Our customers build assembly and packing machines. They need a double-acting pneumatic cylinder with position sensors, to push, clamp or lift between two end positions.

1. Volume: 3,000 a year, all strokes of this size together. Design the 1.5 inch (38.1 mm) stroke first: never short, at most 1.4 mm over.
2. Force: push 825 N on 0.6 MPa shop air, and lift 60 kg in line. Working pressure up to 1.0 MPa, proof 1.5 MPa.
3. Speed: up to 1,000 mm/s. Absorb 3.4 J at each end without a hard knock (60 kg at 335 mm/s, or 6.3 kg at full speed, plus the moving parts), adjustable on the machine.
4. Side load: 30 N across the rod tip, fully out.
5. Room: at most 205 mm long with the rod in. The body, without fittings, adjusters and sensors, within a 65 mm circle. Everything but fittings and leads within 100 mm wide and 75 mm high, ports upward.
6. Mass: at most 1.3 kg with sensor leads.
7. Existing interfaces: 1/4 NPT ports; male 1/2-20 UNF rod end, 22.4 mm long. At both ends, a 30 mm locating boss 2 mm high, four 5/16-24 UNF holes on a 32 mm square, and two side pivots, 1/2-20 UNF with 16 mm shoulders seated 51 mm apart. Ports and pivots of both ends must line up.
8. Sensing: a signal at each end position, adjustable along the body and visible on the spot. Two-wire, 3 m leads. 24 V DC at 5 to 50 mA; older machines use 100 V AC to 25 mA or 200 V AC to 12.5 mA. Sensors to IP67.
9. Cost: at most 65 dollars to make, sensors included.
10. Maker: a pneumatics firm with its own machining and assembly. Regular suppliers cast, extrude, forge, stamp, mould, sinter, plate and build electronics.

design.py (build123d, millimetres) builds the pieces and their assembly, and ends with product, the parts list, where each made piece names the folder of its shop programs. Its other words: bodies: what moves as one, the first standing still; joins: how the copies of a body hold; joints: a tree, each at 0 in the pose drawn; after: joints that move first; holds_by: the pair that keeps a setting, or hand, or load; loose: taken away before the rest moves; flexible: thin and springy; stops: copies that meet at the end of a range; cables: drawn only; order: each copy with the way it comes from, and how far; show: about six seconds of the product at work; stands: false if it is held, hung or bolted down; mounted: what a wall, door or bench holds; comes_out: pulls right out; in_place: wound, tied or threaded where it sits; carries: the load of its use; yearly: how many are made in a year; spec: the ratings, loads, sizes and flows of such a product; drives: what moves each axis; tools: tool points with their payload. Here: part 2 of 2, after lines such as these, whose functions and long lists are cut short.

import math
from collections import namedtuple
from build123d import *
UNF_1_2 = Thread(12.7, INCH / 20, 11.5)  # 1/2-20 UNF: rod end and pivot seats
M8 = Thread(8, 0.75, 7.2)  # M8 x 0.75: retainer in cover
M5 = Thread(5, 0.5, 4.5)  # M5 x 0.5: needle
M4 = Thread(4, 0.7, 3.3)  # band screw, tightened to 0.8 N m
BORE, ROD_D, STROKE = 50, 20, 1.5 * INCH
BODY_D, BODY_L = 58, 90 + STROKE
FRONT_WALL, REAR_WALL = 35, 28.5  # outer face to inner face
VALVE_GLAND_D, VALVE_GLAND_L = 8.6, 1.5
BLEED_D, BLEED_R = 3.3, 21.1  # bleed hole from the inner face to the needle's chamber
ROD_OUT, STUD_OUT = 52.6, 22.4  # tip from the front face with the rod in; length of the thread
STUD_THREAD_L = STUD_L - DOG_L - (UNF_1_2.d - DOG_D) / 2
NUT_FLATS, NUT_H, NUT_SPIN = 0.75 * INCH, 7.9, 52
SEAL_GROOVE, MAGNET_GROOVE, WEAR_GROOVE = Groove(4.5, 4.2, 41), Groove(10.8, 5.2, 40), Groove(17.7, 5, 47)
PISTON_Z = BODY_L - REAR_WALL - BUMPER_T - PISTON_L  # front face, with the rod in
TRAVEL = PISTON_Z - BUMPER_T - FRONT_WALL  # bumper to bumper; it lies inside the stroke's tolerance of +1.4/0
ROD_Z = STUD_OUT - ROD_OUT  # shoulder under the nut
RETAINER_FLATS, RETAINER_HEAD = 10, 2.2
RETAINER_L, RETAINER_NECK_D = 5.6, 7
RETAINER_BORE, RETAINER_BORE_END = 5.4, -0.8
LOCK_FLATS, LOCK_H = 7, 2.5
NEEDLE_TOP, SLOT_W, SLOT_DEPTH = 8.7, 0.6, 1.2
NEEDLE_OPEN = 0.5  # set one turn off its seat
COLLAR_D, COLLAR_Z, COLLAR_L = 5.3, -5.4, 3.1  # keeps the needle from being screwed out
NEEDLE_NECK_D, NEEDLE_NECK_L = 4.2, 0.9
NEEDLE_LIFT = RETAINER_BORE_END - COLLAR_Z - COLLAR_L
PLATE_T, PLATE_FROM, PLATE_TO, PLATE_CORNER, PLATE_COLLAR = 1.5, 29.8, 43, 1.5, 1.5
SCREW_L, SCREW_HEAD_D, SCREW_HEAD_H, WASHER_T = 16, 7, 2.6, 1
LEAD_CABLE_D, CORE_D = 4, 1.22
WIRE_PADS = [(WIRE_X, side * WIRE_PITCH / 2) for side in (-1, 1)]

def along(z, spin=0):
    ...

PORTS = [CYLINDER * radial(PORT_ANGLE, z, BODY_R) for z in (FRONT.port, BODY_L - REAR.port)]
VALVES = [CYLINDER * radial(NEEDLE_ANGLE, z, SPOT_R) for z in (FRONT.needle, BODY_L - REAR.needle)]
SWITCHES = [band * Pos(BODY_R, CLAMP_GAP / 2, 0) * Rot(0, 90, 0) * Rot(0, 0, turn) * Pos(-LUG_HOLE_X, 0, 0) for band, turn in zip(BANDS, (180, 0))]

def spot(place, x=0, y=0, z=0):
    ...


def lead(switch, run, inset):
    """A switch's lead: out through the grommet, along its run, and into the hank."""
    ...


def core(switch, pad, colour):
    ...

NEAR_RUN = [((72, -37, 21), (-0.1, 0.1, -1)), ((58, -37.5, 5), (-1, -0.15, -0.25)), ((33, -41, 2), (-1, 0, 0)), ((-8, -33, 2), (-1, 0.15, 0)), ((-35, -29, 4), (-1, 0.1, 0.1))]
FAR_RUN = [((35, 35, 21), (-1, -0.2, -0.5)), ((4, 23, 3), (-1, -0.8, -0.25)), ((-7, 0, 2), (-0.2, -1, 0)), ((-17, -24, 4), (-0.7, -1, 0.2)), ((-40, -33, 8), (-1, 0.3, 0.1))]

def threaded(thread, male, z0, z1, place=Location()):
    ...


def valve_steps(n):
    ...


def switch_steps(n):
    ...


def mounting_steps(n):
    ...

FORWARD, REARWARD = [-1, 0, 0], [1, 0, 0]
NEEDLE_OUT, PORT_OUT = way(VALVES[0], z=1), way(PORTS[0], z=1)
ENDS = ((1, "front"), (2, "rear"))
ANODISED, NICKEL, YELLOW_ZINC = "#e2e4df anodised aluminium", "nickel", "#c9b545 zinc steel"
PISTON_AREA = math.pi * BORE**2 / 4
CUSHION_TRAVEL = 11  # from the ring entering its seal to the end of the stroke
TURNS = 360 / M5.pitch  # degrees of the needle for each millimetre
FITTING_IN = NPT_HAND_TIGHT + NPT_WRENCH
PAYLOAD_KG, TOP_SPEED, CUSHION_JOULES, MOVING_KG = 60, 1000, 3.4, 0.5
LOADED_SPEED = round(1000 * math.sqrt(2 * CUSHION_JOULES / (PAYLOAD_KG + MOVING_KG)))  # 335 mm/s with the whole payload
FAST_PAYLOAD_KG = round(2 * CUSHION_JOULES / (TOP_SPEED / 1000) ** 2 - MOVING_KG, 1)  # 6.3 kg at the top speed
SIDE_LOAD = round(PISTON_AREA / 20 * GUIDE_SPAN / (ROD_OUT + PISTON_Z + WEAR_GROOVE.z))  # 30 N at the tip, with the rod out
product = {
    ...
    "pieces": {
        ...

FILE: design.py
        "Needle retainer": {"folder": "needle_retainer", "material": "free-cutting steel 11SMnPb30", "finish": NICKEL,
                            "threads": [threaded(M8, True, -VALVE_GLAND_L, -RETAINER_L), threaded(M5, False, RETAINER_BORE_END, RETAINER_HEAD)]},
        "Cushion needle": {"folder": "cushion_needle", "material": "free-cutting steel 11SMnPb30", "finish": NICKEL,
                           "threads": [threaded(M5, True, COLLAR_Z + COLLAR_L + NEEDLE_NECK_L, NEEDLE_TOP)]},
        "Port plug": {"folder": "port_plug", "material": "LDPE", "finish": "#1f7fe8 plastic"},
        "Band": {"folder": "band", "material": "stainless steel 304", "finish": "stainless steel", "flexible": True},
        "Band plate": {"folder": "band_plate", "material": "stainless steel 304", "finish": "stainless steel"},
        "Band nut plate": {"folder": "band_nut_plate", "material": "stainless steel 304", "finish": "stainless steel", "threads": [threaded(M4, False, 0, PLATE_T + PLATE_COLLAR)]},
        "Switch case": {"folder": "switch_case", "material": "PBT-GF30 V0", "finish": "#2c3034 plastic"},
        "Switch board": {"folder": "switch_board", "material": "FR4", "finish": "green plastic"},
        "Grommet": {"folder": "grommet", "material": "TPE", "finish": "#e3e6cd plastic"},
        "Rod seal": {"bought": "pneumatic rod seal with wiper 20 x 27 x 4.6, NBR", "material": "rubber NBR", "finish": "black rubber"},
        "Piston seal": {"bought": "double-acting pneumatic piston seal 50 x 41 x 3.4, NBR", "material": "rubber NBR", "finish": "black rubber"},
        "Cushion seal": {"bought": "floating cushion seal 24 x 34 x 5, urethane", "material": "TPU", "finish": "#d8c27a plastic"},
        "Magnet": {"bought": "flexible rubber-bonded ferrite magnet ring 48.6 x 40 x 5, magnetised axially, 0.24 T", "material": "rubber NBR", "finish": "#4a3028 rubber", "grams": 11},
        "Tube gasket": {"bought": "O-ring 50 x 1.5, NBR 70, stretched into its groove", "material": "rubber NBR", "finish": "black rubber"},
        "Piston gasket": {"bought": "ORING 12x1.5", "material": "rubber NBR"},
        "Retainer gasket": {"bought": "ORING 7x1", "material": "rubber NBR"},
        "Needle seal": {"bought": "ORING 3.5x1", "material": "rubber NBR"},
        "Bleed ball": {"bought": "BALL 5"},
        "Piston nut": {"bought": "ISO4035 M12x1.25"},
        "Rod stud": {"bought": "hexagon socket set screw 1/2-20 UNF x 1-3/4 inch, half dog point, yellow zinc", "material": "steel", "finish": YELLOW_ZINC,
                     "threads": [threaded(UNF_1_2, True, 0, STUD_THREAD_L)]},
        "Rod nut": {"bought": "hexagon jam nut 1/2-20 UNF, yellow zinc", "material": "steel", "finish": YELLOW_ZINC, "threads": [threaded(UNF_1_2, False, 0, NUT_H)]},
        "Lock nut": {"bought": "hexagon panel nut M5 x 0.5, 7 across flats, nickel plated", "material": "steel", "finish": NICKEL, "threads": [threaded(M5, False, 0, LOCK_H)]},
        "Band screw": {"bought": "cross-recessed pan head screw M4 x 16, JIS B 1111, nickel plated", "material": "steel", "finish": NICKEL, "threads": [threaded(M4, True, 0, -SCREW_L)]},
        "Spring washer": {"bought": "captive spring washer M4, 7 x 1, JIS B 1188, nickel plated", "material": "steel", "finish": NICKEL},
        "Lamp": {"bought": "red LED 3 mm, 2 V, 30 mA at most", "material": "epoxy", "finish": "#5a1410 plastic", "grams": 0.15},
        "Reed": {"bought": "glass reed switch 14 x 2.3, normally open, 17 to 23 AT, 265 V AC 0.3 A 10 W", "material": "glass", "finish": "clear", "grams": 0.2},
        "Potting": {"bought": "flexible polyurethane potting resin, 70 Shore A", "material": "polyurethane", "finish": "black plastic", "grams": 3},
        "Cable tie": {"bought": "nylon cable tie 4.8 wide", "material": "PA6", "finish": "black plastic", "grams": 1},
    },
    "bodies": {
        "body": ["Tube cover-1"],
        "piston seal": ["Piston seal-1"],
        "rod nut": ["Rod nut-1"],
        "rod": ["Piston rod-1", "Rod stud-1", "Piston-1", "Piston nut-1", "Piston gasket-1", "Magnet-1", "Wear ring-1",
                "Cushion ring-1", "Cushion ring-2", "Bumper-1", "Bumper-2"],
        **{f"{end} needle": [f"Cushion needle-{n}", f"Needle seal-{n}"] for n, end in ENDS},
        **{f"{end} lock nut": [f"Lock nut-{n}"] for n, end in ENDS},
        **{f"{end} plug": [f"Port plug-{n}"] for n, end in ENDS},
    },
    "joins": [
        ["Rod bush-1", "Rod cover-1", "press"],
        ["Bleed ball-1", "Tube cover-1", "press"],
        # High-strength anaerobic threadlocker, in threads that are tightened against a face
        ["Piston nut-1", "Piston rod-1", "glue"],  # 25 N m, which clamps rings and piston with 10 kN
        ["Rod stud-1", "Piston rod-1", "glue"],  # 45 N m on its dog point, 18 kN
        ["Needle retainer-1", "Rod cover-1", "glue"],  # 4 N m on its head; the lock nut takes 1 N m
        ["Needle retainer-2", "Tube cover-1", "glue"],
        *(join for n in (1, 2) for join in (
            [f"Band plate-{n}", f"Band-{n}", "weld"],  # two spot welds on each plate
            [f"Band nut plate-{n}", f"Band-{n}", "weld"],
            [f"Band-{n}", "Tube cover-1", "clamp"],
            [f"Lamp-{n}", f"Switch board-{n}", "solder"],
            [f"Reed-{n}", f"Switch board-{n}", "solder"],
            [f"Lamp-{n}", f"Switch case-{n}", "glue"],  # sealed in its window
            [f"Potting-{n}", f"Switch case-{n}", "glue"],
            [f"Potting-{n}", f"Switch board-{n}", "glue"])),
    ],
    "joints": [
        {"name": "stroke", "type": "slide", "on": "body", "moves": "piston seal", "at": spot(along(PISTON_Z)), "axis": FORWARD, "range": [0, TRAVEL]},
        {"name": "spin", "type": "hinge", "on": "piston seal", "moves": "rod", "at": spot(along(PISTON_Z + SEAL_GROOVE.z)), "axis": FORWARD},
        {"name": "rod nut", "type": "screw", "on": "rod", "moves": "rod nut", "at": spot(along(ROD_Z)), "axis": FORWARD, "pitch": UNF_1_2.pitch,
         "range": [0, round(STUD_OUT * 360 / UNF_1_2.pitch)], "comes_out": True},
        *(joint for (n, end), valve, port in zip(ENDS, VALVES, PORTS) for joint in (
            {"name": f"{end} needle", "type": "screw", "on": "body", "moves": f"{end} needle", "at": spot(valve), "axis": NEEDLE_OUT, "pitch": M5.pitch,
             "range": [-NEEDLE_OPEN * TURNS, NEEDLE_LIFT * TURNS], "after": {f"{end} lock nut": 720}, "holds_by": [f"Lock nut-{n}", f"Needle retainer-{n}"]},
            {"name": f"{end} lock nut", "type": "screw", "on": f"{end} needle", "moves": f"{end} lock nut", "at": spot(valve), "axis": NEEDLE_OUT, "pitch": M5.pitch,
             "range": [0, (NEEDLE_TOP - RETAINER_HEAD) * TURNS], "comes_out": True},
            {"name": f"{end} plug", "type": "slide", "on": "body", "moves": f"{end} plug", "at": spot(port), "axis": PORT_OUT, "range": [0, 25], "loose": True})),
    ],
    "stops": [
        {"joint": "stroke", "at": 0, "between": ["Bumper-2", "Tube cover-1"]},
        {"joint": "stroke", "at": TRAVEL, "between": ["Bumper-1", "Rod cover-1"]},
        *({"joint": f"{end} needle", "at": -NEEDLE_OPEN * TURNS, "between": [f"Cushion needle-{n}", cover]} for (n, end), cover in zip(ENDS, ("Rod cover-1", "Tube cover-1"))),
        *({"joint": f"{end} needle", "at": NEEDLE_LIFT * TURNS, "between": [f"Cushion needle-{n}", f"Needle retainer-{n}"]} for n, end in ENDS),
    ],
    # Air on the sealed piston: the push at 0.6 MPa, and at the greatest working pressure of 1.0 MPa. The pull is 990 N and 1649 N.
    "drives": [{"joint": "stroke", "by": ["Tube cover-1", "Piston seal-1"], "rated": round(0.6 * PISTON_AREA), "peak": round(PISTON_AREA), "speed": TOP_SPEED, "brake": False}],
    "tools": [{"on": "Rod stud-1", "at": spot(along(-ROD_OUT)), "payload_kg": PAYLOAD_KG}],
    # In use it is bolted to its machine by an end face.
    "stands": False,
    "mounted": ["Rod cover-1"],
    "carries": [{"on": ["Rod stud-1"], "newtons": round(PISTON_AREA), "way": REARWARD}],
    # Supply: air at 0.05 to 1.0 MPa from the machine's five-port valve, which its stop circuit dumps.
    # Rail: 24 V DC, 5 to 50 mA, from the controller, through one fused input in series with each switch.
    # The switches also take 100 V AC to 25 mA and 200 V AC to 12.5 mA; all that is live lies in resin.
    # Rod out: the near switch, on its own 3 m lead, brown plus and blue minus. Rod in: the far switch, likewise.
    "cables": [
        lead(SWITCHES[0], NEAR_RUN, 0),
        lead(SWITCHES[1], FAR_RUN, LEAD_CABLE_D),
        *(core(switch, pad, colour) for switch in SWITCHES for pad, colour in zip(WIRE_PADS, ("blue", "brown"))),
    ],
    # Seals, their grooves, the rod, the bore and the cover's thread are greased as they go in: 4 g of lithium soap grease, grade 2.
    "order": [
        *valve_steps(1), *valve_steps(2), *switch_steps(1), *switch_steps(2),
        {"group": "piston", "steps": [
            {"put": ["Piston-1"]},
            {"put": ["Piston gasket-1"], "from": FORWARD, "travel": 5},
            {"put": ["Magnet-1"], "from": REARWARD, "travel": 16},
            {"put": ["Wear ring-1"], "from": REARWARD, "travel": 10},
            {"put": ["Piston seal-1"], "from": FORWARD, "travel": 10}]},
        {"group": "rod", "steps": [
            {"put": ["Piston rod-1"]},
            {"put": ["Cushion ring-1"], "from": REARWARD, "travel": 70},
            {"put": ["Bumper-1"], "from": REARWARD, "travel": 55},
            {"put": ["@piston"], "from": REARWARD, "travel": 55},
            {"put": ["Bumper-2"], "from": REARWARD, "travel": 30},
            {"put": ["Cushion ring-2"], "from": REARWARD, "travel": 30},
            {"put": ["Piston nut-1"], "from": REARWARD, "travel": 10},
            {"put": ["Rod stud-1"], "from": FORWARD, "travel": 25}]},
        {"group": "rod cover", "steps": [
            {"put": ["Rod cover-1"]},
            {"put": ["Rod bush-1"], "from": REARWARD, "travel": 32},
            {"put": ["Rod seal-1"], "from": FORWARD, "travel": 10},
            {"put": ["Cushion seal-1"], "from": REARWARD, "travel": 10},
            {"put": ["Tube gasket-1"], "from": REARWARD, "travel": 10},
            {"put": ["@valve 1"], "from": NEEDLE_OUT, "travel": 15}]},
        {"put": ["Tube cover-1"]},
        {"put": ["Bleed ball-1"], "from": REARWARD, "travel": 8},
        {"put": ["Cushion seal-2"], "from": FORWARD, "travel": 85},
        {"put": ["@valve 2"], "from": NEEDLE_OUT, "travel": 15},
        {"put": ["@band 2"], "from": FORWARD, "travel": 80},
        {"put": ["@band 1"], "from": FORWARD, "travel": 20},
        {"put": ["@rod"], "from": FORWARD, "travel": 100},  # through a thin sleeve that shields the seal from the tube's thread
        {"put": ["@rod cover"], "from": FORWARD, "travel": 95},  # into the tube that it was milled with, until their flats lie in one plane: 50 to 70 N m
        {"put": ["Rod nut-1"], "from": FORWARD, "travel": 25},
        *mounting_steps(1), *mounting_steps(2),
        {"put": ["Port plug-1", "Port plug-2"], "from": PORT_OUT, "travel": 12},
        {"put": ["Cable tie-1"], "in_place": "tied"},
    ],
    "show": [
        {"move": {"front plug": 25, "rear plug": 25}, "seconds": 0.8},
        *2 * [{"move": {"stroke": TRAVEL - CUSHION_TRAVEL}, "seconds": 0.4, "steady": True},
              {"move": {"stroke": TRAVEL}, "seconds": 0.5},
              {"light": True, "seconds": 0.3},
              {"move": {"stroke": CUSHION_TRAVEL}, "light": False, "seconds": 0.4, "steady": True},
              {"move": {"stroke": 0}, "seconds": 0.5}],
        {"move": {"spin": 180}, "light": True, "seconds": 1},
    ],
    "spec": {
        "grams": 1100,  # with both leads, which weigh 130 g
        "volts": 24,
        "work": [{"drive": "stroke", "by": "fluid", "out": "stroke", "travel": STROKE, "newtons": 825, "rated": round(0.6 * PISTON_AREA)}],
        "ip": 67,  # the switches
        "duty": {"cushion_joules": CUSHION_JOULES, "speed_with_payload": LOADED_SPEED, "payload_kg_at_top_speed": FAST_PAYLOAD_KG, "side_load_newtons": SIDE_LOAD},
        "loads": [{"in": "Tube cover-1", "bar": 15}, {"in": "Rod cover-1", "bar": 15},  # proof pressure
                  {"on": "Rod stud-1", "newtons": SIDE_LOAD, "way": [0, 0, -1], "at": spot(along(-ROD_OUT))}],
        "mates": [["Rod cover-1", "1/4 NPT"], ["Tube cover-1", "1/4 NPT"], ["Rod stud-1", "1/2-20"], ["Rod cover-1", "holes 32"], ["Tube cover-1", "holes 32"]],
        "flows": [
            # Main passages, with the rod at mid stroke
            {"of": "air", "bar": 10, "in": spot(PORTS[0], z=-FITTING_IN), "out": spot(along(FRONT_WALL + 1), x=BLEED_R), "open": {"stroke": STROKE / 2}, "bore": 4},
            {"of": "air", "bar": 10, "in": spot(PORTS[1], z=-FITTING_IN), "out": spot(along(BODY_L - REAR_WALL - 1), x=BLEED_R), "open": {"stroke": STROKE / 2}, "bore": 6},
            # With the rod in, the rear cushion's air leaves only past its needle
            {"of": "air", "bar": 10, "in": spot(along(BODY_L - REAR_WALL - 1), x=BLEED_R), "out": spot(PORTS[1], z=-FITTING_IN),
             "open": {"rear needle": NEEDLE_LIFT * TURNS}, "shut": {"rear needle": -NEEDLE_OPEN * TURNS}},
            # With the rod out, the front cushion's likewise
            {"of": "air", "bar": 10, "in": spot(along(FRONT_WALL + 1), x=BLEED_R), "out": spot(PORTS[0], z=-FITTING_IN),
             "open": {"stroke": TRAVEL, "front needle": NEEDLE_LIFT * TURNS}, "shut": {"stroke": TRAVEL, "front needle": -NEEDLE_OPEN * TURNS}},
        ],
    },
}
